# Lower limb rehabilitation exoskeleton with two forearm crutches

**Who needs it**

Rehabilitation clinics treat people who have lost the use of their legs. They need a worn, powered frame that moves hips and knees, so that the wearer can stand up, walk and sit down, balancing on the crutches.

**Wearer**
- Up to 100 kg, 1.60 to 1.80 m tall
- Leg length and hip width set before a session with hand tools
- Crutches adjustable from 870 to 1,030 mm, grip to floor
- Stock size 42 ankle boot, sole 288 x 108 mm

**Movement**
- Hip: 15° back to 90° forward. Knee: straight to 105°. Both at 180°/s
- Ankle gives 10° each way; toes must not drag
- Level walking, and rising from a chair with the arms' help
- The wearer starts each step without letting go of a crutch

**Size, mass and power**
- At most 28 kg with boots, without crutches
- At most 600 mm wide at the widest setting, without crutches
- At most 140 mm behind the wearer's back, for sitting
- 36 V, to suit the clinics' chargers; 170 W average draw; two hours a charge
- Battery changed without tools

**Safety and surroundings**
- A therapist walking behind can stop it at once
- After a stop, a flat battery or a broken supply wire, the legs hold their position
- No cable loops at the knees
- Indoor use, wiped with a damp cloth
- To be assessed to IEC 80601-2-78

**Business**
- 50 a year
- Production cost up to 15,000 euros each; tooling up to 15,000 euros in all
- Processes and suppliers are open

The designer's answer:

## Standing up sets the torque

Rising from a chair is the hardest task. The wearer is 100 kg and I allow 22 kg for the robot. If the arms carry half, each knee lifts 122 x 9.81 / 4 = 299 N. With the body's centre 0.3 m behind the knee, that is 90 N m. In walking, holding the leg up asks less. A swung leg with its share of the frame is about 26 kg, its centre 0.35 m from the hip. At 30° it needs 26 x 9.81 x 0.35 x 0.5 = 45 N m, and only for a moment. Speeding the leg up comes on top and must still be worked out. So I look for about 40 N m without end and 100 N m or more at the peak.

Hips and knees get motors. The ankle could have one too, but reducer, motor and brake weigh 0.87 + 0.61 + 0.16 = 1.64 kg a joint. Two more sets take my cautious sum of 25.3 kg to 28.6 kg, over the limit, and put the mass on the feet. A rigid ankle doesn't give the 10° asked for. The ankle is therefore sprung.

## One drive for four joints

A flat 36 V motor gives 0.5 N m at 4,200 rpm. A toothed belt from 20 to 24 teeth and a 100:1 strain wave reducer make 120:1. At 70 per cent efficiency that is 0.5 x 120 x 0.7 = 42 N m, at 4,200 / 120 = 35 rpm, or 210°/s. The reducer limits the peak to 110 N m. Its crossed rollers carry the limb; two 6901 bearings carry the input shaft.

Motor and brake could sit in line with the reducer. The stack would then reach 30.5 + 27 + 14 + 2.6 = 74 mm from the joint's reference face. That still fits the 600 mm, but motor and brake would both need a bore for the wires, and the belt's extra 1.2 would be lost. I put the motor 120 mm down the limb instead. The pod is about 325 mm long, and its cover ends 62 mm from that face.

The legs must hold without power, so each motor shaft has a spring-applied brake. There, 1.3 N m is enough while the arms carry half: 1.3 x 120 = 156 N m at the joint. A brake at the joint itself would have to hold the 90 N m directly.

Cost decides that the same pod serves both hips and both knees. Only the stop ring differs, because the ranges and directions do. That makes 200 pods a year. The curved cover earns the one mould in the product. The bodies are milled from 6061 plate in two set-ups, so their pockets have cutter radii. The reducer's bore is close for only 5 mm at its foot and relieved by 0.6 mm above. Flanges, carriers and stop rings are turned and then milled. Small cable parts are printed in PA12, which needs no tool.

A lug on the output flange runs in the ring's closed notch. It meets polyurethane buffers first, and metal 0.3° past the range, which is -20 to 105° at the hip and 0 to 120° at the knee.

## Wires through the axis

A cable round the outside of a knee would snag. The input shaft has a 9 mm bore, and a standing 8 mm tube inside it keeps the wires off the turning steel. Beyond the tube a flat loop 168 mm long winds and unwinds like a clock spring on a printed deck. Supply, CAN bus and the line that frees the brakes all go this way. From the back unit to each hip bracket a short cable runs outside, but nothing moves along it.

## Leg length and hip width

Thigh and shank are each about 0.245 of body height, so 1.60 to 1.80 m asks for roughly 392 to 441 mm. The links slide in the pods from 380 to 460 mm in 10 mm steps, with 70 mm still inside at the longest. A friction clamp would be quicker, but could slip under a push or pull along the leg. Two M5 screws in threaded holes cannot, and a pin in a slot keeps an unlocked link from falling out.

The links are 36 x 16 mm bars of 7075. Where the hub recess leaves 11 mm, 110 N m bends the thigh link with about 47 MPa. Sideways it is only a quarter as strong, and I have no firm figure for that load; it must be found and the link worked out for it.

At the pelvis the load is twist. The thigh cuff, 190 mm below the hip, pushes with 110 / 0.19 = 579 N. The frame's arms are 134 mm above the hip, so they feel 579 x 0.324 = 188 N m. In a 50 x 9.53 mm strip that is about 141 MPa of shear, or 244 MPa equivalent. 6061 yields near 275 MPa, too close for a load that comes at every rise from a chair, so arms, beam and hip brackets are of 7075. A second row of holes in the beam widens the hips by 30 mm.

## A foot that lifts its own toes

Foot, boot and plate are about 2.6 kg, centred some 50 mm ahead of the ankle: 1.3 N m. A coil spring of 26 N/mm behind the heel plunger, pressed 6.5 mm at the neutral angle and 16 mm from the pin, gives 2.7 N m. Disc springs cushion the forward stop.

With the wearer on the front of the plate, 95 mm ahead, the ankle takes 981 x 0.095 = 93 N m. Pin and dowel 59 mm apart pass it to the shank link with 1.6 kN each. Two dowels 54 mm apart pass it to the foot plate. The plate is milled as a tray with a heel cup; the boot stands in it under a ratchet strap.

## Cuffs, back unit and crutches

The thigh shell is 6.35 mm 7075, as it pulls with 579 N. The shin cuff takes up to 776 N and hangs on an adjustable arm. The trunk belts and the thigh and shin straps are webbing on foam, closed by hook and loop tape.

A 36 V, 10 Ah pack holds 360 Wh. It sits in a printed case on the back plate, held by two thumb screws. The stop button is on the case's right side, within the therapist's reach. It opens the main relay's coil, and the brakes can lift only while that coil is fed. Neither battery pole touches the frame, so one chafed wire shorts nothing.

Each crutch grip has a button and a radio, so no cable ties the crutch to the frame. Two aluminium tubes telescope, with a spring pin in nine holes 25 mm apart.

## Building and servicing it

Each pod is built and wired on the bench: wire grommet and encoder head first, then reducer, flange, stop ring, motor, brake and board. Beam, arms, brackets and back plate are bolted together. Then come hip pods, thigh links, knee pods, shank links and feet. Covers, cuffs and belts go on last. A pod's wires end in plugs, so it is changed without solder. The ankle's coil spring comes out through the hole of its set screw once the ankle block is off the link, as only 34 mm is free above the block and the spring is 44.5 mm long.

## Check against the brief

- **Wearer:** height met, with links from 380 to 460 mm. Hip width adjusts by 30 mm. Hex keys set both. The loads are worked for 100 kg, but the cuffs and belts fit a slim wearer. For a heavy one the fit is missed, and larger ones on the same screws don't settle it. A thigh cuff is 139 mm wide inside, and at the widest hips the other leg leaves it room for about 155; a thigh 600 mm round is about 190 across. Hips and cuffs must be widened together, within the 600 mm, and tried on heavy wearers. That limit leaves (600 - 535) / 2 = 32 mm a side, so such a cuff can be about 187 mm wide and must be a little deeper than wide.
- **Crutches and boot:** met, with 850 to 1,050 mm and a tray that takes the 288 x 108 mm sole.
- **Ranges and speed:** met at both stops, with 210°/s at rated torque and 36 V. Near 30 V, as the pack empties, that falls to 175 or less, so the pack must cut off sooner. The ankle has 15° each way.
- **Toes, walking and rising:** 2.7 against 1.3 N m, 42 N m without end and 110 against 90 N m; all to be tested. The toes' need is missed until the coil spring lasts.
- **Starting a step:** met by the grip buttons.
- **Mass:** I specify 22 kg, plus 0.6 kg a crutch, but adding up the parts gives 25.3 kg with boots. That is below 28 kg; to be weighed. At 28 kg a rise takes 128 x 9.81 / 4 x 0.3 = 94 N m a knee, still below 110. The stronger knee drives, the new brakes, the larger battery, the longer ankle springs and blocks and the wider hips and cuffs must together fit in the 28 - 25.3 = 2.7 kg that are left.
- **Width:** met as drawn, 535 mm at the widest setting. The wider hips need all of the 65 mm that are left, so the new knee drives and brakes must not stand out further than the present ones.
- **Depth:** met, 119 mm with the pad and the thumb screws.
- **Supply:** 36 V met. 360 / 170 = 2.1 h is for a new pack, to be tested. Two hours take 340 Wh, so a pack aged by a tenth misses them: a larger one is needed. Battery change without tools met.
- **Stop and holding:** to be tested with the arms' help, missed without it. The brake holds 156 N m at the joint, but the reducer in its path is rated for 110, against the 90 N m of a half-risen wearer. If the crutches slip, that becomes 2 x 90 = 180 N m, or 188 with a robot of 28 kg, and the knees can give way. Their reducers, belts and brakes must be sized and the cuffs checked for it, with the margin usual for holding people; that costs mass and perhaps the shared pod. All brakes hold only through the belt, too: if it tears, the joint is free, so they must act on the input shaft.
- **Knee cables:** met, through the hollow shaft, with the loop under the cover.
- **Damp cloth and IEC 80601-2-78:** to be tested. First the vent slots over the computer need a shield and the fabric pads wipeable covers.
- **Cost and tooling:** not costed, so open until quoted. The shared pod, the single mould and the printed plastics serve them; knee pods of their own would need a second mould.

I accept some weak spots. One knee cannot lift a 100 kg wearer up a stair. The ankle springs don't hold anyone upright; the crutches do. Leg length can't be changed while the wearer is strapped in.

Two more could make the wearer fall, so I don't accept them. The coil spring works up to an estimated 1,060 MPa and is a wear part; when it breaks, the toes drop. It must be longer and softer for the same 2.7 N m, and its life worked out and tested. Half the rate would bring it to about 830 MPa, but twelve more coils of 2 mm wire make spring and ankle block 24 mm longer. The foot's wires cross the 34 mm above the block, so they need a new way too. The pelvic frame could crack, and needs a fatigue test with strides and rises. A stride's 45 N m puts 244 x 45 / 110 = 100 MPa in its arms, and a rise up to 244; plain 7075 endures about 160 to and fro, and the screw holes take some of that. So the life at the holes comes first, with thicker arms if it falls short.

I have yet to draw the new knee drives, brakes, battery and coil springs, the wider hips and cuffs, the vent shield and the pads' wipeable covers into the model below. All hold up its release, and so do the frame's fatigue test and the sums still open above.

design.py (build123d, millimetres) builds the pieces and their assembly, and ends with product, the parts list, where each made piece names the folder of its shop programs. Its other words: bodies: what moves as one, the first standing still; joins: how the copies of a body hold; joints: a tree, each at 0 in the pose drawn; stops: copies that meet at the end of a range; couples: gears, screws, belts and cables; followers: pushed along until they touch; springs: their two ends; order: each copy with the way it comes from, and how far; show: about six seconds of the product at work; beside: lies by the product; bends: pressed aside as the other moves; carries: the load of its use; yearly: how many are made in a year; spec: the ratings, loads, sizes and flows of such a product; drives: what moves each axis; balances: it walks, flies, swims or balances; harnesses: wires and cables with their ends, holds and runs, cut to length. Part 1 of 4:

FILE: design.py
"""Powered hip and knee walking exoskeleton with two forearm crutches.

A limb's pieces are drawn with X down the limb from its joint, Z outward along the joint's axis.
"""
import math
from collections import defaultdict, namedtuple
from functools import cache

from build123d import *


LEFT, RIGHT, WEARER_KG, ROBOT_KG, CRUTCH_KG = 1, -1, 100, 22, 0.6
SIDES = {LEFT: "left", RIGHT: "right"}


def polar(radius, angle):
    return radius * math.cos(math.radians(angle)), radius * math.sin(math.radians(angle))


def bolt_circle(diameter, count, start=0.5):
    return [polar(diameter / 2, 360 * (k + start) / count) for k in range(count)]


def swung(place, angle):
    return polar(math.hypot(*place), math.degrees(math.atan2(place[1], place[0])) + angle)


def pairs(xs, y):
    return [(x, way * y) for x in xs for way in (1, -1)]


HIP_HALF, THIGH, SHANK, ANKLE_HEIGHT = 190, 410, 400, 100
HIP_ANGLE, KNEE_ANGLE, ANKLE_ANGLE = {LEFT: 33, RIGHT: 0}, {LEFT: 61, RIGHT: 10}, 10
RANGES, ANKLE_SWING = {"hip": (-20, 105), "knee": (0, 120)}, 15
HEEL_STRIKE, STANCE, PUSH_OFF, LIFT_OFF, SWING, STAIR_STEP = (24, 6, -8), (0, 10, 10), (-15, 8, 14), (0, 62, -10), (33, 61, 10), (68, 88, 0)  # hip, knee, ankle
LINK_SHORTEST, LINK_LONGEST, LINK_STEP, LINK_OVERLAP = 380, 460, 10, 70

# ---- Screws: ISO 261 pitch, ISO 273 clearance, heads of ISO 4762 and ISO 7380, key sizes
# Those in metal go in with medium threadlocker; those that fit the robot to its wearer have a nylon patch instead.
PITCH = {3: 0.5, 4: 0.7, 5: 0.8, 6: 1, 12: 1.75}
CLEAR = {3: 3.4, 4: 4.5, 5: 5.5, 6: 6.6}
CAP_HEAD = {3: (5.5, 2.5), 4: (7, 3), 5: (8.5, 4), 6: (10, 5)}
BUTTON_HEAD = {3: (5.7, 2), 4: (7.6, 2.5), 5: (9.5, 3), 6: (10.5, 4)}
SINK = 2.24  # ISO 10642 head, in diameters
PIN_GRIP, PIN_PLAY = 0.03, 0.03  # ISO 2338 dowels: pressed into one piece, a slip fit in the other
LEAD_IN, TAPPING_PILOT, INSERT_HOLE = 0.4, 2.3, 5  # an insert is drawn without the knurl that melts into its boss

# ---- Pod outline and skin
HEAD_R, WAIST_X, WAIST_HALF, WAIST_R = 58, 66, 47, 60
SWELL_X, SWELL_HALF, SWELL_R = 185, 56, 190
POD_END, END_R, CORNER_R = 258, 64, 5
BELLY_X, BELLY_Z, SEAM_Z, RIM_Z, CROWN_Z, LIP_INSET = 70, -10, 30, 32, 62, 1.6
CROWN_INSET = {"head": 22, "waist": 13, "swell": 18, "end": 12}
COVER_ROWS = [(SEAM_Z, 0), (36, 0.01), (42, 0.04), (47, 0.1), (51, 0.22), (55, 0.44), (58, 0.64), (60.5, 0.83), (CROWN_Z, 1)]  # height, share of the crown's inset
COVER_WALL, COVER_BOSS, DRAFT = 2.6, 8.4, 0.6
COVER_SCREWS, COVER_SEAT_Z = pairs([60], 38) + pairs([226], 44), 4.5
STRIPE = [(-2, 0, 10.5), (85, -507, -500), (180, 187.5, 200), (230, 0, 6.2), (180, -187.5, 200), (85, 507, -500)]
STRIPE_T, STRIPE_SUNK = 1, 0.5

# ---- Reducer, output and input shaft
REDUCER_D, REDUCER_Z, REDUCER_TOP, REDUCER_RATIO = 110, 9, 26, 100  # flat strain wave unit of size 25
REDUCER_CIRCLE, HUB_CIRCLE = 100, 50
REDUCER_SEAT_Z, REDUCER_RELIEF = 14, 0.6  # the bore centres the reducer only at its foot
REDUCER_SCREWS, HUB_SCREWS = bolt_circle(REDUCER_CIRCLE, 10), bolt_circle(HUB_CIRCLE, 8, 0)
LINK_SCREWS = HUB_SCREWS[:4] + HUB_SCREWS[5:]  # the screw under the wire groove holds the flange alone
OUTPUT_D, OUTPUT_Z, OUTPUT_TOP, OUTPUT_THREAD, PILOT_D, PILOT_PLAY = 66, 4, 18, 12, 30, 0.04
SEAL_D, SEAL_BORE, SEAL_W, SEAL_STOP_D = 65, 72, 3, 68
RING_D, RING_Z, RING_W, RING_ROOM_D, RING_ROOM_Z = 74, 5, 3.5, 78, 4.5  # absolute encoder
READER_X, READER_W, READER_H, READER_SCREWS = (37.6, 70), 16, 3.5, pairs([65], 4.5)
HUB_Z, HUB_R, HUB_PILOT = -5, 33, 1.5
PILOT_RELIEF = 0.3  # under the pilot's end, so that the flange bears on its bolted face alone
DOWEL, DOWEL_Z, DOWEL_ANGLE, CASE_DOWEL_Z = (4, 16), -8.5, 202.5, -1.5  # one clocks the flange, one the reducer and the stop ring
DOWEL_AT, CASE_DOWEL_AT = [polar(HUB_CIRCLE / 2, DOWEL_ANGLE)], [(-REDUCER_CIRCLE / 2, 0)]
DOWEL_SLOT = (5, 4.05)  # radial, in the pod's floor: the bore centres the reducer, and its dowel only clocks it
BEARING_BORE, BEARING_D, BEARING_W, BEARING_Z = 12, 24, 6, (8, 27)  # 6901
BEARING_STOP_D, PRELOAD_GAP, BEARING_SEAT = 21, 1, BEARING_D + 0.02  # G7: the outer rings slide, and a wave washer preloads the pair
SHAFT_BORE, SHAFT_COLLAR_D, SHAFT_SEAT_D, SHAFT_TOP, SHAFT_FLAT, SEAT_FLAT = 9, 15.5, 14, 45.5, 5.5, 6.3
WAVE_D, WAVE_Z = 60, 19
GUARD_D, GUARD_BORE, GUARD_Z, GUARD_TOP, BOND_PLAY = 8, 7, -2, 49.5, 0.03
CARRIER_RIM_Z, CARRIER_TOP, CARRIER_STEP_D, CARRIER_BOSS_D, CARRIER_BOSS_TOP = 28.5, 30.5, 90, 32, 34.2
O_RING, O_GROOVE = (70, 1.5), (2.1, 1.15)

# ---- Stops: a lug on the output flange runs in a closed notch of the ring on the pod's inner face
STOP_RING_D, STOP_RING_Z, STOP_BOSS_D, SEAL_Z = REDUCER_D - 0.2, -2, 78, -4.4
LUG_R, LUG_W, LUG_Z, LUG_CLOCK = 44.5, 20, 0, 45  # the lug points up the limb at this flexion
NOTCH_R, NOTCH_Z, NOTCH_CORNER, STOP_OVERRUN = 45.2, -0.4, 1.7, 0.3  # metal meets metal so many degrees past the range
BUFFER_D, BUFFER_L, BUFFER_X, BUFFER_PROUD = 4, 4, 37, 0.7

# ---- Motor, belt and brake
MOTOR_X, MOTOR_Z, MOTOR_D, MOTOR_L, MOTOR_PILOT, MOTOR_FLANGE = 120, 30, 90, 27, 22, 6
MOTOR_SHAFT, MOTOR_FLAT, MOTOR_NOSE = 10, 4.5, 22.5
MOTOR_SCREWS, MOTOR_TAB = bolt_circle(70, 4), (53, 60)
MOTOR_TORQUE, MOTOR_RPM, EFFICIENCY, REDUCER_PEAK = 0.5, 4200, 0.7, 110
PLATE_SIZE, PLATE_SCREWS, TENSION_TRAVEL, TENSION_SLOT = (94, 86, 3), pairs([-38, 38], 37), 3, 4.3
PLATE_TOP = MOTOR_Z + PLATE_SIZE[2]
BELT_PITCH, BELT_W, BELT_T, BELT_Z, PITCH_LINE = 5, 9, 1.7, 35, 0.57  # HTD 5M
MOTOR_TEETH, JOINT_TEETH, GROOVE_R, GROOVE_DEPTH = 20, 24, 1.65, 2.2
TEETH_W, PULLEY_FLANGE, PULLEY_RIM, PULLEY_HUB = 9.6, 1.2, 2.5, 1.7
BRAKE_D, BRAKE_H, BRAKE_Z, BRAKE_EARS, BRAKE_HUB = 56, 14, 44.8, (78, 12, 3), (19, 7)  # 1.3 N m hold 156 N m at the joint
BRAKE_SCREWS, BRAKE_POST_D = bolt_circle(66, 2, 0), 10

# ---- The bus crosses a joint as a clock spring: a horn on the guard tube holds its inner end, a deck in the pod its outer end
HORN_D, HORN_Z, HORN_TOP, HORN_ARM, HORN_BEND, HORN_TURN, HORN_CLOCK = 12, 46, 51.3, (5, 2), (8, -8, -8), -105, 32
DECK_D, DECK_Z, DECK_TOP, DECK_LEG, DECK_WALL, DECK_SEATS = 90, 46.3, 47.8, 9.5, 1.5, (32.5, 36.2)
DECK_SCREWS, TAIL_SCREW = [polar(40, 120), polar(40, 240)], [(14, 34.5)]  # in the carrier, and in the motor plate
TAIL_W, TAIL_BENDS, TAIL_ENDS = 8, [(66, 58.5, 30), (96, 3.5, -30)], (46, 34)  # between a boss of the cover and the brake

# ---- Rooms in the pod body
FLOOR_Z, MOTOR_FLOOR_Z, MOTOR_ROOM_R, PASSAGE_HALF, LEDGE_HALF, POCKET_R = 3, 2, 47, 31, 28.3, 7
DUCT_X, DUCT_W, DUCT_Z = (66, 182), 10, -7
BAY_X, BAY_HALF, WELL_X, WELL_Y = (171, 253), 38, (163, 218), (36, 51)
BOARD_X, BOARD_Z, BOARD_SIZE, BOARD_SCREWS = 207, 8, (68, 72, 1.6), pairs([-20, 29.5], 31.5)
WIRE_SLOT_X, WIRE_SLOT, LINER_WALL = 247, (11, 19), 1.2
SOCKET_PEGS = [(-28, -2.3), (-28, -18.4), (-3.2, -1.2), (9.2, -1.2), (15.8, -1.2), (28.2, -1.2)]  # of the three Mega-Fit sockets
GAP_PAD, GAP_PAD_AT = (22, 26), (5, -21)

# ---- Links and what holds them
LINK_W, LINK_T, LINK_PLAY, HUB_RELIEF = 36, 16, 0.3, {"hip": 64, "knee": 76}
GROOVE_W, GROOVE_Z, DEEP_GROOVE_W, DEEP_GROOVE_Z, DEEP_GROOVE_L, BEND_ROOM_D = 7, -7, 10, -12.5, {"hip": 66, "knee": 90}, 22
LINK_L = LINK_LONGEST - POD_END + LINK_OVERLAP
LOCK_X, LOCK_Y = 247, 10  # below the thigh cuff
LOCK_HOLES = pairs([LOCK_X - length for length in range(LINK_SHORTEST, LINK_LONGEST + 1, LINK_STEP)], LOCK_Y)
CATCH_PIN, CATCH_X, CATCH_SLOT = (5, 10), 196, (7, 5.4)  # keeps an unlocked link in its pod
LINK_ROOM = 0.2  # the lock screws draw a link onto its cap; pod floor and cuff bracket stand this far off
GUIDE_X, GUIDE_SIZE, GUIDE_PLAY, SMALL_R = 220, (62, 3, 10), 0.05, 3.5
CAP_X, CAP_W, CAP_Z, CAP_SCREWS = (187, 256), 72, -21, pairs([197, 246], 28)
MOUNT_X, MOUNT_L, MOUNT_W, CUFF_BRACKET_END = 120, 50, 92, 186
MOUNT_SCREWS = pairs([-16, 16], 38)
CLIP_L, CLIP_W, CLIP_T, CLIP_BORE, CLIP_AT, CLIP_SCREWS = 10, 30, 2.8, 4.6, 113, pairs([0], 10)

# ---- Ankle and foot
BLOCK_X, BLOCK_W, BLOCK_Z, BLOCK_POCKET_Z, BLOCK_BEVEL, RECESS_L = (-70, 14), 50, (-8, 8), 3.1, 4, 104
BLOCK_SCREWS, BLOCK_DOWEL_AT, ANKLE_DOWEL = [(-24, 0), (-44, 0)], [(-59, 0)], (6, 16)
ANKLE_PIN_D, ANKLE_HEAD, BUSH_D, BUSH_FLANGE, BUSH_L = 10, (15, 2.5), 12, (18, 1), 5
E_CLIP = (8, 16, 1)  # DIN 6799: groove, outside, thickness
SPRING_Y, SPRING_Z, SPRING_BORE, SHOULDER_X, PRELOAD_SCREW, PRELOAD_THREAD, PRELOAD_MOUTH = 16, -0.5, 10.2, -12, (12, 10), 22, (12.5, 5)
STEM_D, PLUNGER_NOSE, PLUNGERS = 7, 1.5, {"heel": (16.5, 2), "toe": (9, 10)}  # lengths of stem and head
SPRING = {"wire": 2, "outer": 10, "active_coils": 12, "free_length": 44.5, "fitted_length": 40.5}  # lifts the toes with 2.7 N m at the neutral angle
DISC_PACK = (10, 5.2, 32)  # DIN 2093 A10; takes the shin with 7 to 15 N m over the last 5 degrees before the forward stop
TONGUE_Z, TONGUE_R, TONGUE_NECK, WING_L = (-6.9, 2), 9, 24, 10
KNUCKLE_X, KNUCKLE_W, LEG_X, LEG_W = (34, 58), 36, (62, 70, 89), 70  # the leg flares between its first two stations
LEG_SCREWS, LEG_DOWELS = pairs([79], 11), pairs([79], 27)
FOOT_HALF, FOOT_INSIDE, FOOT_WALL, FOOT_PLATE_Y, HEEL_R, FLANK = 124, 52, 4, (-95, 71), 43, (-42, 200)  # where the flank begins to narrow, and its radius
TREAD_T, FOOT_FLOOR, FOOT_RIM_Z, HEEL_CUP_Z, HEEL_CUP_Y = 4, 9, 25, 35, -46
MAT_T, MAT_SOCKET_AT, MAT_SOCKET_D, MAT_TAIL_W = 2, (48, 49), 14, 7
SOLE_TOP, WELT, BOOT_HEEL, BOOT_WALL = 25, 2, 68, 2.5
BOOT_ROWS = [(SOLE_TOP, 216, 52), (41, 214, 51), (54, 199, 48), (63, 170, 44), (71, 134, 41), (82, 101, 39), (97, 72, 38), (112, 56, 38), (127, 50, 39)]  # height, reach forward, half width
LAST = [(0, 1), (-0.64, 0.92), (-0.8, 0.62), (-0.91, 0.43), (-1, 0.27), (-0.7, 0.06), (-0.12, 0), (0.52, 0.07), (1, 0.3), (0.94, 0.43), (0.85, 0.62), (0.64, 0.92)]  # shares: outward, and back from the toe
ZIP_Y, ZIP_W, ZIP_Z = -12, 7, 52
TAB, TAB_SCREWS, STRAP_RIVET = [(-85, 16, 8), (-58, 16, 8), (-58, 36, 9)], [(-83, 17), (-61, 17)], (-58, 36)  # along the foot, height above the floor
INSTEP_TILT, INSTEP_H, INSTEP_R, INSTEP_PAD, FOOT_STRAP_W, BUCKLE_ANGLE, WEBBING_T = 30, 69, 47, (3, 46), 18, 55, 2
LADDER_TAIL, LADDER_PITCH, LADDER_TOOTH = 62, 3, 0.8

# ---- Pelvic frame, from the middle of the hip axis
WAIST_Z, ARM_H, ARM_T, ARM_BEND_R, ARM_FRONT, ARM_BACK, ARM_END = 134, 50, 9.53, 77, -60, 105, 34
UPRIGHT_W, HIP_BLOCK, HIP_BLOCK_Z, HIP_BLOCK_R, ARM_SEAT = 44, (62, 56), 8, 4, 6
ARM_SCREWS, BELT_SCREW_Y, BELT_WASHER = pairs([-15, 15], 15), -50, (12, 1)
BEAM_L, BEAM_T, BEAM_SCREW_X, BEAM_BOSS, BEAM_PROUD = 208, 18, 62, 52, 3
BACK_PLATE, BACK_PLATE_Z, BACK_SCREWS = (190, 190, 4.76), 104, pairs([-15, 15], 18)
BACK_PAD, KEY_HOLE = (112, 182, 15), 12
HIP_CLIP_AT, HIP_GROOVE_L = 70, 99
CHEST_Z, CHEST_H, CHEST_HALF, CHEST_FRONT, CHEST_R, CHEST_BACK_R = 255, 76, 144, -112, 98, 54
CHEST_SCREWS, CHEST_PAD_H = pairs([-80, 80], 22), 104
PELVIC_FRONT, PELVIC_R, PELVIC_SIDE_R, PELVIC_PAD_H, PAD_T = -134, 220, 20, 76, 8

# ---- Back unit: X to the wearer's right, Y up, Z backward from the back plate
CASE_SIZE, CASE_Z, CASE_R, CASE_WALL, CASE_SPLIT, CASE_EDGE_R = (220, 250, 82), 293, 20, 3, 54, 12
CASE_FEET, LID_SCREWS = pairs([-80, 80], 40), pairs([-99, 99], 114)
CASE_LIP, LID_PLAY, LID_HOLE = 1.2, 0.6, 4.8  # play a side and ISO 273 coarse holes take up the scatter of two large prints
CASE_FEET_Y, CASE_FOOT, BOSS_Z = -72, 5.5, 11
BATTERY_SIZE, BATTERY_Y, BATTERY_Z, BATTERY_EAR, DOCK_SIZE = (164, 76, 75), 73, 10, 90, (30, 14, 16)
FINGER_ROOM, FINGER_GROOVE, VENT_ROWS = (70, 22, 22), (60, 10, 3), range(-28, -3, 8)  # above and below the battery
POWER_PEGS = [(way * 47.6, y) for way in (1, -1) for y in (-4.8, -17.2)]  # of the two Mega-Fit sockets
POWER_BOARD, POWER_AT, POWER_SCREWS = (124, 76, 1.6), (0, -79), pairs([-57, 57], 33)
COMPUTER, COMPUTER_AT, COMPUTER_SCREWS = (86, 55, 14), (-22, -4), pairs([-39, 39], 23.5)
COMPUTER_PORTS = [("JST XH 10", 0, -8), ("JST GH 4", -24, 6), ("JST GH 5", -24, -6)]
SOCKET_MOUTH = {"JST XH 10": (27.6, 6), "JST GH 4": (6.6, 4.5), "JST GH 5": (7.8, 4.5)}
MODULE, MODULE_SCREWS, IMU_AT, RADIO_AT = (22, 34, 7), [(0, 13), (0, -13)], (-90, 12), (-90, -58)
DOCK_X, DOCK_SCREWS, WALL_Z, GLAND_Y, STOP_Y, SWITCH_Y = 42, [(11, -11), (-11, -11)], 28, -90, 4, -46

# ---- Cuffs
THIGH_CUFF_X, THIGH_PAD_H, THIGH_STRAP_H, THIGH_SHELL_H, THIGH_SHELL_T, THIGH_HALF = 190, 98, 74, 50, 6.35, 79
THIGH_COURSE = [(39, 12, 40), (-6, 6, 70), (2, -8, 77)]  # the pad's outer face: outward, forward, radius
SHELL_X, SHELL_Z, SHELL_SCREWS = 168, -22, pairs([6, 22], 10)
STRAP_HEADINGS, STRAP_SCREW_Z = (-18, 78), 8  # where the strap is screwed to the shell's bend
LOOP_W, LOOP_SPAN, LOOP_WIRE, LOOP_TILT, TAPE_T = 30, 14, 4, 9, 2
SHIN_Z, SHIN_FRONT, SHIN_R, SHIN_FLAT, SHIN_DEPTH = -84, 62, 42, 13, 122
SHIN_PAD_H, SHIN_SHELL_H, SHIN_BAND_H, SHIN_STRAP_H, SHIN_SHEET, BOLSTER = 136, 104, 34, 30, 2.28, (5, 13)
BAR_W, BAR_END, BAR_HOLES, SHIN_REACH, STOP_REACH = 18, 98, (60, 70, 80, 90), 80, 60
EYE_SIZE, EYE_WALL, SHIN_ARM_T, SHIN_ARM_H = (40, 28, 19), 7, 10, (24, 9)
EYE_LINER = (16, 1)
STOP_SIZE, PIN_HOLE = (30, 11, 15), 4.2
CLEVIS_SIZE, CLEVIS_BASE, CLEVIS_W, CLEVIS_SCREW = (34, 24), 6.5, 20, 12.5

# ---- Crutch: Z up the shaft from where the grip meets it, the grip toward -Y
CRUTCH_L, UPPER_TUBE, LOWER_TUBE, COLLAR_Z, LOWER_L = 1000, (22, 1.2), (19, 1.5), -570, 570
SLEEVE_OD, SLEEVE_L, SOCKET_Z, FOREARM_TILT, FOREARM_SOCKET, FOREARM_L = 30, 98, 22, 12, 80, 270
UPPER_TOP = 14  # the tube runs on past the grip, and takes the hand's moment
GRIP_L, GRIP_OVAL, GRIP_TILT, GRIP_BORE, GRIP_CAP, GRIP_TONGUE, RADIO_L = 112, (28, 36), -5, 21, 8, 84, 40
GRIP_TONGUE_W = 8
GRIP_SCREW_AT = (0, -13.5, -18)  # under the grip, from its end
ARM_CUFF_R, ARM_CUFF_H, ARM_CUFF_T, ARM_CUFF_GAP, CUFF_SOCKET = 44, 36, 3.5, 16, 50
PIN_HOLES, PIN_AT, PIN_D, RIVET_D = range(-525, -324, 25), -475, 6, 4
PIN_SINK = 7.2  # breaks the edges of the holes where a thumb presses the button in
TIP_SIZE, TIP_BORE, TIP_FLOOR = (26, 42, 50), 18.4, 14
CRUTCH_POSE = {LEFT: ((820, -350), -18, -25.5, -3), RIGHT: ((-645, -530), -19, 19.5, 5)}  # tip on the floor, lean back, lean aside, turn


# ================================================================ Modelling aids

def top(z):
    return Plane.XY.offset(z)


def under(z):
    return Plane((0, 0, z), x_dir=(1, 0, 0), z_dir=(0, 0, -1))


def prism(sketch, z0, z1, mode=Mode.ADD):
    extrude(top(z0) * sketch, amount=z1 - z0, dir=(0, 0, 1), mode=mode)


def pocket(sketch, z0, z1):
    prism(sketch, z0, z1, Mode.SUBTRACT)


def discs(diameter, points=((0, 0),), bore=0):
    with BuildSketch() as sketch:
        with Locations(*points):
            Circle(diameter / 2)
            if bore:
                Circle(bore / 2, mode=Mode.SUBTRACT)
    return sketch.sketch


def panel(length, width, radius=0, points=((0, 0),)):
    """Rectangles; a radius of half the width makes slots."""
    with BuildSketch() as sketch:
        with Locations(*points):
            if not radius:
                Rectangle(length, width)
            elif radius == width / 2:
                SlotOverall(length, width)
            else:
                RectangleRounded(length, width, radius)
    return sketch.sketch


def strip(x0, x1, width, radius=0, ys=(0,)):
    return panel(x1 - x0, width, radius, [((x0 + x1) / 2, y) for y in ys])


def polygon(points, plane=Plane.XY):
    with BuildSketch(plane) as sketch:
        with BuildLine():
            Polyline(*points, close=True)
        make_face()
    return sketch.sketch


def turned(profile):
    """Revolves a half section of (diameter, z) about Z."""
    revolve(polygon([(d / 2, z) for d, z in profile], Plane.XZ), Axis.Z)


def holes(face, points, diameter, depth):
    with Locations(face), Locations(*points):
        Cylinder(diameter / 2, depth, align=(Align.CENTER, Align.CENTER, Align.MAX), mode=Mode.SUBTRACT)


def blind_threads(face, points, size, depth):
    """Tapped holes, drilled three pitches deeper than the thread."""
    holes(face, points, size, depth)
    holes(face, points, size - PITCH[size], depth + 3 * PITCH[size])


def countersunk(face, points, size, depth):
    holes(face, points, CLEAR[size], depth)
    with Locations(face), Locations(*points):
        Cone(size / 2, SINK * size / 2, (SINK - 1) * size / 2, align=(Align.CENTER, Align.CENTER, Align.MAX), mode=Mode.SUBTRACT)


def tangent(a, b):
    """The straight from one arc (x, y, radius) to the next, and its heading. An arc that turns right has a negative radius."""
    dx, dy = b[0] - a[0], b[1] - a[1]
    heading = math.degrees(math.atan2(dy, dx) - math.asin((b[2] - a[2]) / math.hypot(dx, dy)))
    return on_arc(a, heading), on_arc(b, heading), heading


def on_arc(arc, heading):
    return Vector(arc[:2]) + Vector(polar(arc[2], heading - 90))


def grown(arcs, amount):
    return [(x, y, r + amount) for x, y, r in arcs]


def outline(arcs):
    """The closed shape of these arcs and the straights between them, anticlockwise."""
    straights = [tangent(a, b) for a, b in zip(arcs, arcs[1:] + arcs[:1])]
    with BuildSketch() as sketch:
        with BuildLine():
            for arc, (_, arrive, before), (leave, end, after) in zip(arcs, straights[-1:] + straights, straights):
                TangentArc(arrive, leave, tangent=polar(1, before))
                Line(leave, end)
        make_face()
    return sketch.sketch


# A strip bent along its middle line. The first and last arcs only aim its straight ends, which are lead and tail long.
Band = namedtuple("Band", "arcs lead tail thickness width corner", defaults=[0])


def band_straights(band, aside=0):
    arcs = grown(band.arcs, aside)
    straights = [list(tangent(a, b)) for a, b in zip(arcs, arcs[1:])]
    straights[0][0] = straights[0][1] - Vector(polar(band.lead, straights[0][2]))
    straights[-1][1] = straights[-1][0] + Vector(polar(band.tail, straights[-1][2]))
    return straights


def bent(band):
    """The strip as a solid, its width centred on Z."""
    faces = [band_straights(band, way * band.thickness / 2) for way in (1, -1)]
    with BuildPart() as part:
        with BuildSketch():
            with BuildLine():
                for straights in faces:
                    for start, end, _ in straights:
                        Line(start, end)
                    for (_, arrive, heading), (leave, _, _) in zip(straights, straights[1:]):
                        TangentArc(arrive, leave, tangent=polar(1, heading))
                Line(faces[0][0][0], faces[1][0][0])
                Line(faces[0][-1][1], faces[1][-1][1])
            make_face()
        extrude(amount=band.width / 2, both=True)
        if band.corner:
            middle = band_straights(band)
            ends = [end + Vector(0, 0, way * band.width / 2) for end in (middle[0][0], middle[-1][1]) for way in (1, -1)]
            fillet([e for e in part.edges() if any((e.center() - end).length < 0.01 for end in ends)], band.corner)
    return part.part


def straight_length(a, b):
    start, end, _ = tangent(a, b)
    return (end - start).length


def ring(arcs, thickness, width, gap=0.5):
    """A band all round these arcs, its ends meeting before the first."""
    half = (straight_length(arcs[-1], arcs[0]) - gap) / 2
    return Band(arcs[-1:] + arcs + arcs[:1], half, half, thickness, width)


# ================================================================ Pod

def pod_outline(inset=0, crown=0):
    head = (0, 0, HEAD_R - inset - crown * CROWN_INSET["head"])
    waist = (WAIST_X, -WAIST_HALF - WAIST_R, -WAIST_R - inset - crown * CROWN_INSET["waist"])
    swell = (SWELL_X, SWELL_R - SWELL_HALF, SWELL_R - inset - crown * CROWN_INSET["swell"])
    end = (POD_END + END_R, 0, -END_R - inset - crown * CROWN_INSET["end"])
    radius, ease = CORNER_R - inset + 8 * crown, 0.05
    between = Vector(swell[:2]) - Vector(end[:2])
    to_end, to_swell = radius - end[2] + ease, swell[2] - radius + ease
    angle = math.atan2(between.Y, between.X) + math.acos((to_end ** 2 + between.length ** 2 - to_swell ** 2) / (2 * to_end * between.length))
    corner = (end[0] + to_end * math.cos(angle), to_end * math.sin(angle), radius)
    return outline([head, waist, swell, corner, end, *[(x, -y, r) for x, y, r in (corner, swell, waist)]])


def shifted(points, dx, dy=0):
    return [(x + dx, y + dy) for x, y in points]


@cache
def make_pod_body():
    through = RIM_Z - BELLY_Z
    with BuildPart() as part:
        prism(pod_outline(), BELLY_Z, SEAM_Z)
        prism(pod_outline(LIP_INSET), SEAM_Z, RIM_Z)
        pocket(strip(-BELLY_X, BELLY_X, 3 * HEAD_R), BELLY_Z, 0)
        # Channel of the link, with seats for its guides
        pocket(strip(0, POD_END + END_R, LINK_W + 2 * LINK_PLAY), BELLY_Z, 0)
        pocket(strip(BELLY_X, POD_END + END_R, LINK_W + 2 * LINK_PLAY, 10), 0, LINK_ROOM)
        pocket(panel(GUIDE_SIZE[0] + 2 * SMALL_R, LINK_W + 2 * (GUIDE_SIZE[1] + GUIDE_PLAY), SMALL_R, [(GUIDE_X, 0)]), BELLY_Z, 0)
        # Seats of stop ring, encoder and reducer
        pocket(discs(REDUCER_D), 0, RING_ROOM_Z)
        pocket(discs(RING_ROOM_D), RING_ROOM_Z, RIM_Z)
        pocket(discs(REDUCER_D), REDUCER_Z, RIM_Z)
        pocket(discs(REDUCER_D + REDUCER_RELIEF), REDUCER_SEAT_Z, RIM_Z)
        pocket(strip(0, MOTOR_X, READER_W + 1), RING_ROOM_Z, RIM_Z)
        # Rooms of motor and board, wire ducts and lightening wells
        pocket(strip(0, BOARD_X, 2 * PASSAGE_HALF), REDUCER_Z, RIM_Z)
        pocket(panel(2 * MOTOR_ROOM_R + TENSION_TRAVEL, 2 * MOTOR_ROOM_R, MOTOR_ROOM_R, [(MOTOR_X, 0)]), MOTOR_FLOOR_Z, RIM_Z)
        pocket(panel(PLATE_SIZE[0] + TENSION_TRAVEL + 1, PLATE_SIZE[1] + 0.4, 5, [(MOTOR_X, 0)]), MOTOR_Z, RIM_Z)
        pocket(strip(*BAY_X, 2 * BAY_HALF, POCKET_R), BOARD_Z, RIM_Z)
        pocket(strip(MOTOR_X, BAY_X[1], 2 * LEDGE_HALF, POCKET_R), FLOOR_Z, RIM_Z)
        pocket(strip(BOARD_X + BOARD_SCREWS[0][0] + 5, BOARD_X + BOARD_SCREWS[2][0] - 5, 2 * BAY_HALF, POCKET_R), FLOOR_Z, RIM_Z)
        duct_y, well_y, well_w = PASSAGE_HALF - DUCT_W / 2, sum(WELL_Y) / 2, WELL_Y[1] - WELL_Y[0]
        pocket(strip(*DUCT_X, DUCT_W, DUCT_W / 2, (duct_y, -duct_y)), DUCT_Z, RIM_Z)
        pocket(strip(*WELL_X, well_w, well_w / 2, (well_y, -well_y)), DUCT_Z, RIM_Z)
        pocket(panel(*WIRE_SLOT, SMALL_R, [(WIRE_SLOT_X, 0)]), 0, FLOOR_Z)
        holes(under(0), REDUCER_SCREWS, CLEAR[5], REDUCER_Z)
        pocket(panel(*DOWEL_SLOT, DOWEL_SLOT[1] / 2, CASE_DOWEL_AT), RING_ROOM_Z, REDUCER_Z)
        holes(under(BELLY_Z), CAP_SCREWS + shifted(MOUNT_SCREWS, MOUNT_X), 5, BOARD_Z - BELLY_Z)
        holes(under(BELLY_Z), COVER_SCREWS, CLEAR[4], through)
        holes(under(BELLY_Z), COVER_SCREWS, 8, COVER_SEAT_Z - BELLY_Z)
        holes(under(0), READER_SCREWS, 3, RING_ROOM_Z)
        blind_threads(top(MOTOR_Z), shifted(PLATE_SCREWS, MOTOR_X), 4, 11)
        blind_threads(top(BOARD_Z), shifted(BOARD_SCREWS, BOARD_X), 3, 8)
    return part.part


@cache
def cover_skin():
    with BuildPart() as part:
        loft([top(z) * pod_outline(0, share) for z, share in COVER_ROWS])
        pocket(outline(grown(STRIPE, 0.3)), CROWN_Z - STRIPE_SUNK, CROWN_Z)
    return part.part


@cache
def cover_room():
    """The cover's hollow, with the rebate for the body's lip and the holes of the inserts in their bosses."""
    with BuildPart() as bosses:
        for x, y in COVER_SCREWS:
            for sketch in discs(COVER_BOSS, [(x, y)]), panel(1.3, 14, 0, [(x, y + math.copysign(7, y))]):
                extrude(top(RIM_Z) * sketch, amount=CROWN_Z - RIM_Z, taper=-DRAFT)
            extrude(top(RIM_Z) * discs(INSERT_HOLE + 0.1, [(x, y)]), amount=CROWN_Z - RIM_Z, taper=DRAFT, mode=Mode.SUBTRACT)
    with BuildPart() as part:
        loft([top(z - COVER_WALL * share) * pod_outline(COVER_WALL, share) for z, share in COVER_ROWS])
        add(bosses.part, mode=Mode.SUBTRACT)
        prism(pod_outline(LIP_INSET - 0.3), SEAM_Z - 1, RIM_Z)
    return part.part


@cache
def make_pod_cover():
    skin, room = cover_skin(), cover_room()
    with BuildPart() as part:
        add(skin)
        add(room, mode=Mode.SUBTRACT)
    return part.part


@cache
def make_stripe_inlay():
    with BuildPart() as part:
        prism(outline(STRIPE), 0, STRIPE_T)
    return part.part


@cache
def make_output_flange():
    pilot, low, high, c = PILOT_D - PILOT_PLAY, HUB_Z - HUB_PILOT, BEARING_Z[0] + BEARING_W, LEAD_IN
    seat, socket = BEARING_Z[0] - PRELOAD_GAP, GUARD_D + BOND_PLAY
    bell_mouth = [(GUARD_BORE, GUARD_Z), (GUARD_BORE, low + 3.3), (GUARD_BORE + 1, low + 1.7), (GUARD_BORE + 3, low + 0.5), (GUARD_BORE + 6, low)]
    with BuildSketch() as plan:
        Circle(OUTPUT_D / 2)
        add(strip(0, HEAD_R, LUG_W))  # the stop lug
        Circle(LUG_R, mode=Mode.INTERSECT)
        fillet([v for v in plan.vertices() if abs(abs(v.Y) - LUG_W / 2) < 0.01], NOTCH_CORNER)
    with BuildPart() as part:
        turned([*bell_mouth, (pilot - 2 * c, low), (pilot, low + c), (pilot, HUB_Z), (SEAL_D - 2 * c, HUB_Z), (SEAL_D, HUB_Z + c), (SEAL_D, LUG_Z),
                (2 * LUG_R, LUG_Z), (2 * LUG_R, OUTPUT_Z), (pilot, OUTPUT_Z), (pilot, high - c), (pilot - 2 * c, high), (BEARING_D + 2 * c, high),
                (BEARING_SEAT, high - c), (BEARING_SEAT, seat), (socket + 2 * c, seat), (socket, seat - c), (socket, GUARD_Z)])
        prism(plan.sketch, low - 1, high + 1, Mode.INTERSECT)
        holes(top(OUTPUT_Z), HUB_SCREWS, CLEAR[6], OUTPUT_Z - HUB_Z)
        countersunk(under(HUB_Z), [polar(HUB_CIRCLE / 2, way * LUG_CLOCK) for way in (1, -1)], 6, OUTPUT_Z - HUB_Z)
        holes(top(OUTPUT_Z), DOWEL_AT, DOWEL[0] - PIN_GRIP, OUTPUT_Z - HUB_Z)
    return part.part


def sense(joint, side):
    """The way in which flexion turns the output flange in its pod."""
    return side if joint == "hip" else -side


def lug_ends(joint, side):
    """The lug's direction in the pod at its two stops, anticlockwise."""
    low, high = RANGES[joint]
    return sorted(180 + sense(joint, side) * (flexion - LUG_CLOCK) for flexion in (low - STOP_OVERRUN, high + STOP_OVERRUN))


def buffer_seats(joint, side):
    aside = (LUG_W + BUFFER_D) / 2 - BUFFER_PROUD
    return [swung((BUFFER_X, way * aside), angle) for way, angle in zip((-1, 1), lug_ends(joint, side))]


def stop_ring(joint, side):
    """Carries the lip seal and takes the reducer's ten screws. The lug presses a buffer flush, and then bears on the end of the notch."""
    (first, final), rim, c = lug_ends(joint, side), STOP_RING_D, LEAD_IN
    with BuildSketch() as notch:
        add(polygon([*[swung((x, -LUG_W / 2), first) for x in (0, HEAD_R)], polar(REDUCER_D, (first + final) / 2), *[swung((x, LUG_W / 2), final) for x in (HEAD_R, 0)]]))
        Circle(NOTCH_R, mode=Mode.INTERSECT)
        fillet([v for v in notch.vertices() if Vector(v).length > LUG_R], NOTCH_CORNER)
        add(discs(BUFFER_D, buffer_seats(joint, side)))
    with BuildPart() as part:
        turned([(SEAL_BORE + 2 * c, SEAL_Z), (STOP_BOSS_D - 2 * c, SEAL_Z), (STOP_BOSS_D, SEAL_Z + c), (STOP_BOSS_D, STOP_RING_Z), (rim - 3, STOP_RING_Z),
                (rim, STOP_RING_Z + 1.5), (rim, RING_ROOM_Z - c), (rim - 2 * c, RING_ROOM_Z), (SEAL_STOP_D, RING_ROOM_Z), (SEAL_STOP_D, SEAL_Z + SEAL_W),
                (SEAL_BORE, SEAL_Z + SEAL_W), (SEAL_BORE, SEAL_Z + c)])
        pocket(notch.sketch, NOTCH_Z, RING_ROOM_Z)
        holes(top(RING_ROOM_Z), REDUCER_SCREWS, 5, RING_ROOM_Z - STOP_RING_Z)
        holes(top(RING_ROOM_Z), CASE_DOWEL_AT, DOWEL[0] + PIN_PLAY, RING_ROOM_Z - STOP_RING_Z)
    return part.part


@cache
def make_left_hip_ring():
    return stop_ring("hip", LEFT)


@cache
def make_right_hip_ring():
    return stop_ring("hip", RIGHT)


@cache
def make_left_knee_ring():
    return stop_ring("knee", LEFT)


@cache
def make_right_knee_ring():
    return stop_ring("knee", RIGHT)


@cache
def make_bearing_carrier():
    rim, seat, c = REDUCER_D + REDUCER_RELIEF - PILOT_PLAY, BEARING_Z[1] + BEARING_W, LEAD_IN
    with BuildPart() as part:
        turned([(BEARING_D + 2 * c, REDUCER_TOP), (rim - 2 * c, REDUCER_TOP), (rim, REDUCER_TOP + c), (rim, CARRIER_RIM_Z), (CARRIER_STEP_D, CARRIER_RIM_Z),
                (CARRIER_STEP_D, CARRIER_TOP), (CARRIER_BOSS_D, CARRIER_TOP), (CARRIER_BOSS_D, CARRIER_BOSS_TOP - c), (CARRIER_BOSS_D - 2 * c, CARRIER_BOSS_TOP),
                (BEARING_STOP_D, CARRIER_BOSS_TOP), (BEARING_STOP_D, seat), (BEARING_SEAT, seat), (BEARING_SEAT, REDUCER_TOP + c)])
        holes(top(CARRIER_TOP), REDUCER_SCREWS, CLEAR[5], CARRIER_TOP - REDUCER_TOP)
        holes(top(CARRIER_TOP), DECK_SCREWS, 3, CARRIER_TOP - REDUCER_TOP)
    return part.part


@cache
def make_input_shaft():
    low, seat, journal, nose, c = BEARING_Z[0], SHAFT_SEAT_D - 0.02, BEARING_BORE + 0.01, BEARING_BORE - 0.03, 0.3
    pulley_z = BEARING_Z[1] + BEARING_W
    with BuildPart() as part:
        turned([(SHAFT_BORE, low), (journal - 2 * c, low), (journal, low + c), (journal, low + BEARING_W), (SHAFT_COLLAR_D, low + BEARING_W),
                (SHAFT_COLLAR_D, WAVE_Z), (seat, WAVE_Z), (seat, BEARING_Z[1]), (journal, BEARING_Z[1]), (journal, pulley_z - c), (nose, pulley_z),
                (nose, SHAFT_TOP - c), (nose - 2 * c, SHAFT_TOP), (SHAFT_BORE, SHAFT_TOP)])
        # Flats for the wave generator and the pulley's set screw
        pocket(strip(-SHAFT_SEAT_D, -SEAT_FLAT, SHAFT_SEAT_D), WAVE_Z, BEARING_Z[1])
        pocket(strip(-SHAFT_SEAT_D, -SHAFT_FLAT, SHAFT_SEAT_D), BELT_Z + 1, SHAFT_TOP)
    return part.part


@cache
def make_guard_tube():
    with BuildPart() as part:
        prism(discs(GUARD_D, bore=GUARD_BORE), GUARD_Z, GUARD_TOP)
    return part.part


def tip_radius(teeth):
    return teeth * BELT_PITCH / (2 * math.pi) - PITCH_LINE


def pulley(teeth, bore, hub):
    """HTD 5M pulley with one flange below z = 0; the two pulleys of a pod face opposite ways and so guide the belt."""
    tip = tip_radius(teeth)
    with BuildPart() as part:
        with BuildSketch():
            Circle(tip)
            with PolarLocations(tip, teeth):
                SlotOverall(2 * GROOVE_DEPTH, 2 * GROOVE_R, mode=Mode.SUBTRACT)
        extrude(amount=TEETH_W)
        prism(discs(2 * (tip + PULLEY_RIM)), -PULLEY_FLANGE, 0)
        if hub:
            prism(discs(SHAFT_COLLAR_D), TEETH_W, TEETH_W + hub)
        holes(top(TEETH_W + hub), [(0, 0)], bore, 2 * TEETH_W)
        holes(Plane((-tip, 0, TEETH_W / 2), z_dir=(-1, 0, 0)), [(0, 0)], 4, tip)
    return part.part


@cache
def make_joint_pulley():
    return pulley(JOINT_TEETH, BEARING_BORE, PULLEY_HUB)


@cache
def make_motor_pulley():
    return pulley(MOTOR_TEETH, MOTOR_SHAFT, 0)


@cache
def make_motor_plate():
    """Its two posts carry the brake over the pulley."""
    (length, width, t), post = PLATE_SIZE, BRAKE_Z - MOTOR_Z
    with BuildPart() as part:
        prism(panel(length, width, 6), 0, t)
        prism(discs(BRAKE_POST_D, BRAKE_SCREWS), t, post)
        pocket(panel(TENSION_SLOT + TENSION_TRAVEL, TENSION_SLOT, TENSION_SLOT / 2, PLATE_SCREWS), 0, t)
        holes(top(t), [(0, 0)], MOTOR_PILOT, t)
        holes(top(t), MOTOR_SCREWS, CLEAR[4], t)
        holes(top(t), TAIL_SCREW, 3, t)
        holes(top(post), BRAKE_SCREWS, 4, post)
    return part.part


@cache
def make_cable_horn():
    """Covers the guard tube's rim and turns the bus into its loop; nothing moves between the clip on the link and the tie on its arm."""
    with BuildPart() as part:
        prism(discs(HORN_D), HORN_Z, HORN_TOP)
        add(Pos(0, 0, HORN_TOP - HORN_ARM[1] / 2) * bent(Band(between([HORN_BEND], 0, HORN_TURN), HORN_BEND[0], 4, *HORN_ARM)))
        pocket(discs(GUARD_BORE), HORN_Z, HORN_TOP)
        fillet(part.faces().sort_by(Axis.Z)[-1].inner_wires()[0].edges(), 1.5)
        pocket(discs(GUARD_D + 0.2), HORN_Z, GUARD_TOP)
    return part.part


@cache
def make_cable_deck():
    """The floor of the bus's loop, over pulley and belt; its tail leads on past the brake. The screws sit in its hollow legs."""
    foot, floors = shifted(TAIL_SCREW, MOTOR_X), (CARRIER_TOP, PLATE_TOP)
    with BuildPart() as part:
        prism(discs(DECK_D, bore=HORN_D + 2), DECK_Z, DECK_TOP)
        add(Pos(0, 0, (DECK_Z + DECK_TOP) / 2) * bent(Band(between(TAIL_BENDS, 0, 0), *TAIL_ENDS, TAIL_W, DECK_TOP - DECK_Z)))
        for across, (leg, tail), mode in (DECK_LEG, floors, Mode.ADD), (DECK_LEG - 2 * DECK_WALL, DECK_SEATS, Mode.SUBTRACT), (CLEAR[3], floors, Mode.SUBTRACT):
            prism(discs(across, DECK_SCREWS), leg, DECK_TOP, mode)
            prism(panel(across + TENSION_TRAVEL, across, across / 2, foot), tail, DECK_TOP, mode)
    return part.part


@cache
def make_wire_grommet():
    """Lines the slot in the pod's floor; a Mega-Fit plug passes through it."""
    length, width = (size - 0.2 for size in WIRE_SLOT)
    with BuildPart() as part:
        prism(panel(length, width, SMALL_R), LINK_ROOM + 0.2, FLOOR_Z)
        prism(panel(length, width + 4, 3), FLOOR_Z, FLOOR_Z + LINER_WALL)
        pocket(panel(length - 2 * LINER_WALL, width - 2 * LINER_WALL, SMALL_R - LINER_WALL), 0, FLOOR_Z + LINER_WALL)
    return part.part


def bare_board(size, screws, pegs):
    with BuildPart() as part:
        prism(panel(*size[:2], 4), 0, size[2])
        holes(top(size[2]), screws, 3.2, size[2])
        holes(top(size[2]), pegs, 3, size[2])
    return part.part


@cache
def make_drive_board():
    return bare_board(BOARD_SIZE, BOARD_SCREWS, SOCKET_PEGS)


@cache
def make_power_board():
    return bare_board(POWER_BOARD, POWER_SCREWS, POWER_PEGS)


# ================================================================ Links

def hub_end(joint, width, length):
    """A bar along -X whose round end bolts to an output flange; the bus wires pass under the flange to the axis."""
    with BuildPart() as part:
        with BuildSketch(top(-LINK_T)) as sketch:
            Circle(HUB_R)
            Rectangle(length, width, align=(Align.MAX, Align.CENTER))
            fillet([v for v in sketch.vertices() if -HUB_R < v.X < 0], 20)
        extrude(amount=LINK_T)
        pocket(panel(2 * HUB_RELIEF[joint], 2 * HEAD_R), HUB_Z, 0)
        pocket(discs(PILOT_D), HUB_Z - HUB_PILOT - PILOT_RELIEF, 0)
        pocket(strip(-DEEP_GROOVE_L[joint], 0, DEEP_GROOVE_W, DEEP_GROOVE_W / 2), DEEP_GROOVE_Z, 0)
        pocket(discs(BEND_ROOM_D), DEEP_GROOVE_Z, 0)
        countersunk(under(-LINK_T), LINK_SCREWS, 6, LINK_T)
        holes(top(HUB_Z), [polar(HUB_CIRCLE / 2, DOWEL_ANGLE - 180 + way * LUG_CLOCK) for way in (1, -1)], DOWEL[0] + 0.1, 4.5)
    return part.part


def wire_groove(length, clip_at):
    """The groove in a link's outer face, and the seat of its clip."""
    pocket(strip(-length, -HUB_R, GROOVE_W, GROOVE_W / 2), GROOVE_Z, 0)
    pocket(panel(CLIP_L + 0.6, CLIP_W + 0.6, 4.3, [(-clip_at, 0)]), -CLIP_T, 0)
    blind_threads(top(-CLIP_T), shifted(CLIP_SCREWS, -clip_at), 3, 7)


def sliding_end():
    """Wire groove, the two rows of lock holes that set a link's length, and the slot whose ends meet the catch pin."""
    width, depth = CATCH_SLOT
    wire_groove(LINK_LONGEST + WIRE_SLOT[0] - WIRE_SLOT_X, CLIP_AT)
    blind_threads(under(-LINK_T), LOCK_HOLES, 5, 10.5)
    pocket(strip(CATCH_X - LINK_LONGEST - 3, CATCH_X - LINK_SHORTEST + 3, width, width / 2), -LINK_T, depth - LINK_T)


@cache
def make_thigh_link():
    with BuildPart() as part:
        add(hub_end("knee", LINK_W, LINK_L))
        sliding_end()
        chamfer(part.edges().filter_by(Axis.Z).group_by(Axis.X)[0], 1.5)
    return part.part


@cache
def make_shank_link():
    with BuildPart() as part:
        prism(strip(-LINK_L, 0, LINK_W), -LINK_T, 0)
        prism(discs(LINK_W), -LINK_T, 0)
        chamfer(part.edges().filter_by(Axis.Z).group_by(Axis.X)[0], 1.5)
        pocket(strip(-RECESS_L, LINK_W, 2 * LINK_W), BLOCK_Z[0], 0)
        sliding_end()
        holes(under(-LINK_T), [(0, 0)], ANKLE_PIN_D, LINK_T)
        holes(under(-LINK_T), BLOCK_DOWEL_AT, ANKLE_DOWEL[0] - PIN_GRIP, LINK_T)
        countersunk(under(-LINK_T), BLOCK_SCREWS, 5, LINK_T)
    return part.part


@cache
def make_hip_bracket():
    edge = HIP_BLOCK[0] / 2 - WAIST_Z
    shoulder = [(edge - 5, 5 - HIP_BLOCK[1] / 2, 5), (edge + 10, -UPRIGHT_W / 2 - 12, -12), (edge + 12, 2 - UPRIGHT_W / 2, 2)]
    with BuildPart() as part:
        add(hub_end("hip", UPRIGHT_W, WAIST_Z))
        prism(panel(*HIP_BLOCK, 5, [(-WAIST_Z, 0)]), -LINK_T, HIP_BLOCK_Z)
        fillet(part.edges().group_by(Axis.Z)[-1], HIP_BLOCK_R)
        prism(outline(shoulder + [(x, -y, r) for x, y, r in shoulder[::-1]]), -LINK_T, 0)
        pocket(panel(ARM_H + 0.4, 2 * HIP_BLOCK[1], 0, [(-WAIST_Z, 0)]), -LINK_T, ARM_SEAT - LINK_T)
        blind_threads(under(ARM_SEAT - LINK_T), shifted(ARM_SCREWS, -WAIST_Z), 6, 12)
        wire_groove(HIP_GROOVE_L, HIP_CLIP_AT)
    return part.part


@cache
def make_link_guide():
    with BuildPart() as part:
        Box(*GUIDE_SIZE)
    return part.part


def saddle(sketch, screws, face=CAP_Z, room=LINK_ROOM):
    """A plate on the pod's inner side that bridges the link."""
    with BuildPart() as part:
        prism(sketch, face, BELLY_Z)
        pocket(strip(-POD_END, POD_END, LINK_W + 2 * LINK_PLAY), -LINK_T - room, BELLY_Z)
        countersunk(under(face), screws, 5, BELLY_Z - face)
    return part.part


@cache
def make_link_cap():
    with BuildPart() as part:
        add(saddle(strip(*CAP_X, CAP_W, 6), CAP_SCREWS, room=0))
        countersunk(under(CAP_Z), pairs([LOCK_X], LOCK_Y), 5, BELLY_Z - CAP_Z)
        holes(under(CAP_Z), [(CATCH_X, 0)], CATCH_PIN[0] - PIN_GRIP, BELLY_Z - CAP_Z)
    return part.part

@cache
def make_cuff_bracket():
    with BuildPart() as part:
        add(saddle(outline([(MOUNT_X - 17, -38, 8), (MOUNT_X + 17, -38, 8), (CUFF_BRACKET_END - 6, -22, 6), (CUFF_BRACKET_END - 6, 22, 6),
                            (MOUNT_X + 17, 38, 8), (MOUNT_X - 17, 38, 8)]), shifted(MOUNT_SCREWS, MOUNT_X), SHELL_Z))
        holes(under(SHELL_Z), sorted({(SHELL_X + x, side * y) for y, x in SHELL_SCREWS for side in SIDES}), 5, BELLY_Z - SHELL_Z)
    return part.part


@cache
def make_groove_clip():
    """Lies flush across a link's groove and presses the wires to its floor."""
    with BuildPart() as part:
        prism(panel(CLIP_L, CLIP_W, 4), -CLIP_T, 0)
        prism(panel(CLIP_L, GROOVE_W - 0.4), GROOVE_Z + 0.3, 0)
        extrude(Plane.YZ * Pos(0, GROOVE_Z) * Rot(0, 0, 90) * panel(2 * CLIP_BORE, CLIP_BORE, CLIP_BORE / 2), amount=CLIP_L, both=True, mode=Mode.SUBTRACT)
        countersunk(top(0), CLIP_SCREWS, 3, CLIP_T)
    return part.part


# ================================================================ Ankle and foot

@cache
def make_ankle_block():
    """Outer cheek of the clevis. The slanted roof of its pocket stops the foot both ways; ankle pin and dowel pass that moment to the link."""
    rise = BLOCK_W * math.tan(math.radians(ANKLE_SWING))
    crown = Plane((BLOCK_X[0], 0, SPRING_Z), x_dir=(0, 1, 0), z_dir=(-1, 0, 0))
    with BuildPart() as part:
        prism(strip(*BLOCK_X, BLOCK_W), *BLOCK_Z)
        chamfer(part.edges().filter_by(Axis.Z).group_by(Axis.X)[-1], 10)
        chamfer(part.edges().filter_by(Axis.Z).group_by(Axis.X)[0], (BLOCK_W - LINK_W) / 2)
        chamfer(part.edges().filter_by(Axis.Y).group_by(Axis.X)[0].sort_by(Axis.Z)[-1], BLOCK_BEVEL)
        pocket(polygon([(0, 0), (-rise, -BLOCK_W), (BLOCK_W, -BLOCK_W), (BLOCK_W, BLOCK_W), (-rise, BLOCK_W)]), BLOCK_Z[0], BLOCK_POCKET_Z)
        pocket(discs(2 * TONGUE_R + 3.5), BLOCK_Z[0], BLOCK_POCKET_Z)
        holes(top(BLOCK_Z[1]), [(0, 0)], ANKLE_PIN_D, LINK_T)
        for diameter, depth in (STEM_D, -BLOCK_X[0]), (SPRING_BORE, SHOULDER_X - BLOCK_X[0]), (PRELOAD_SCREW[0], PRELOAD_THREAD), PRELOAD_MOUTH:
            holes(crown, [(SPRING_Y, 0), (-SPRING_Y, 0)], diameter, depth)
        holes(under(BLOCK_Z[0]), BLOCK_DOWEL_AT, ANKLE_DOWEL[0] + PIN_PLAY, 9)
        holes(under(BLOCK_Z[0]), BLOCK_DOWEL_AT, ANKLE_DOWEL[0] - 0.2, 11)
        blind_threads(under(BLOCK_Z[0]), BLOCK_SCREWS, 5, 10)
    return part.part


@cache
def make_foot_upright():
    """Two dowels in its flared leg carry the ankle's moment to the foot plate; the screws between them only clamp."""
    wing, neck, knuckle = BLOCK_W / 2 - 1, TONGUE_NECK / 2, KNUCKLE_W / 2
    half = [(0, -wing), (WING_L / 2, -wing), (2 * WING_L, -neck), (KNUCKLE_X[0] - 8, -neck), (KNUCKLE_X[0], -knuckle),
            (LEG_X[0], -knuckle), (LEG_X[1], -LEG_W / 2), (LEG_X[2], -LEG_W / 2)]
    with BuildPart() as part:
        with BuildSketch(top(TONGUE_Z[0])) as tongue:
            Polygon(*half, *[(x, -y) for x, y in half[::-1]], align=None)
            fillet([v for v in tongue.vertices() if abs(v.Y) == neck], 7)
            fillet([v for v in tongue.vertices() if v.X >= LEG_X[0]], 4)
            Circle(TONGUE_R)
            fillet([v for v in tongue.vertices() if abs(abs(v.Y) - TONGUE_R) < 0.01], 1.7)
        extrude(amount=TONGUE_Z[1] - TONGUE_Z[0])
        prism(strip(*KNUCKLE_X, KNUCKLE_W, 2), TONGUE_Z[1], BLOCK_Z[1])
        holes(top(TONGUE_Z[1]), [(0, 0)], BUSH_D, LINK_T)
        holes(top(TONGUE_Z[1]), LEG_SCREWS, CLEAR[6], LINK_T)
        holes(top(TONGUE_Z[1]), LEG_DOWELS, ANKLE_DOWEL[0] + PIN_PLAY, LINK_T)
    return part.part


@cache
def make_ankle_pin():
    d, head, groove = ANKLE_PIN_D - 0.03, BLOCK_Z[1], -LINK_T - E_CLIP[2] - 0.1
    with BuildPart() as part:
        turned([(0, groove - 2), (d - 1, groove - 2), (d, groove - 1.5), (d, groove), (E_CLIP[0], groove), (E_CLIP[0], -LINK_T), (d, -LINK_T), (d, head),
                (ANKLE_HEAD[0], head), (ANKLE_HEAD[0], head + 1), (ANKLE_HEAD[0] - 5, head + ANKLE_HEAD[1]), (0, head + ANKLE_HEAD[1])])
    return part.part


def plunger(stem, head):
    """Its stem runs in a reamed guide, and its head keeps it in the spring's bore."""
    d, crown, c = STEM_D - 0.05, SPRING_BORE - 0.15, LEAD_IN
    with BuildPart() as part:
        turned([(0, 0), (STEM_D - 2 * PLUNGER_NOSE, 0), (d, PLUNGER_NOSE), (d, stem), (crown - 2 * c, stem), (crown, stem + c), (crown, stem + head), (0, stem + head)])
    return part.part


@cache
def make_heel_plunger():
    return plunger(*PLUNGERS["heel"])


@cache
def make_toe_plunger():
    return plunger(*PLUNGERS["toe"])


@cache
def make_ankle_spring():
    with BuildPart() as part:
        prism(discs(SPRING["outer"], bore=SPRING["outer"] - 2 * SPRING["wire"]), 0, SPRING["fitted_length"])
    return part.part


# The pieces of a foot are drawn for the left one: Z up from the floor, the toes toward -Y, the outer side toward +X.
BOSS_X, SOLE_Z = HIP_HALF + TONGUE_Z[0] - FOOT_HALF, FOOT_FLOOR + MAT_T
HEEL = (0, FOOT_PLATE_Y[1] - HEEL_R, HEEL_R)
TRAY = [(FLANK[1] - FOOT_INSIDE, *FLANK), (POCKET_R - FOOT_INSIDE, 2 * FOOT_PLATE_Y[0], POCKET_R)]
TRAY = [HEEL, *TRAY, *[(-x, y, r) for x, y, r in TRAY[::-1]]]


def other_foot(solid):
    with BuildPart() as part:
        add(solid)
        mirror(about=Plane.YZ, mode=Mode.REPLACE)
    return part.part


def forefoot():
    return panel(4 * FOOT_INSIDE, 4 * FOOT_INSIDE, 0, [(0, FOOT_PLATE_Y[0] - 2 * FOOT_INSIDE)])


def tray_outline():
    boss = [(FOOT_INSIDE + FOOT_WALL + 10, HEEL_CUP_Y, -10), (BOSS_X - 6, 2 - LEG_W / 2, 6), (*MAT_SOCKET_AT, BOSS_X - MAT_SOCKET_AT[0])]
    with BuildSketch() as sketch:
        add(outline(grown(TRAY[:4], FOOT_WALL) + boss))
        add(forefoot(), mode=Mode.SUBTRACT)
    return sketch.sketch


def mat_tail(width):
    return strip(0, MAT_SOCKET_AT[0], width, 0, MAT_SOCKET_AT[1:])


@cache
def make_left_foot_plate():
    """A tray under heel and arch with a round heel cup; a boss on its outer side takes the upright and the mat's socket."""
    with BuildPart() as part:
        prism(tray_outline(), TREAD_T, HEEL_CUP_Z)
        pocket(outline(TRAY), FOOT_FLOOR, HEEL_CUP_Z)
        pocket(Pos(0, HEEL_CUP_Y - FOOT_PLATE_Y[0]) * forefoot(), FOOT_RIM_Z, HEEL_CUP_Z)
        pocket(discs(MAT_SOCKET_D + 0.3, [MAT_SOCKET_AT]), FOOT_FLOOR, HEEL_CUP_Z)
        pocket(mat_tail(MAT_TAIL_W + 2), FOOT_FLOOR, HEEL_CUP_Z)
        for points, diameter in (LEG_SCREWS, 6), (LEG_DOWELS, ANKLE_DOWEL[0] - PIN_GRIP):
            holes(Plane.YZ.offset(BOSS_X), [(y, ANKLE_HEIGHT - x) for x, y in points], diameter, BOSS_X)
        holes(Plane.YZ.offset(BOSS_X), TAB_SCREWS, 4, 2 * BOSS_X)
    return part.part


@cache
def make_right_foot_plate():
    return other_foot(make_left_foot_plate())


def last(reach, half, inset=0):
    """A level section of the boot."""
    toe, length = inset - reach, BOOT_HEEL + reach - 2 * inset
    with BuildSketch() as sketch:
        with BuildLine():
            Spline(*[(outward * (half - inset), toe + back * length) for outward, back in LAST], periodic=True)
        make_face()
    return sketch.sketch


def sole_outline(inset=-WELT):
    return last(*BOOT_ROWS[0][1:], inset)


@cache
def make_tread():
    """Turned over, it serves the other foot, as the toe pad does."""
    with BuildPart() as part:
        prism(tray_outline(), 0, TREAD_T)
        prism(sole_outline(), 0, TREAD_T)
    return part.part
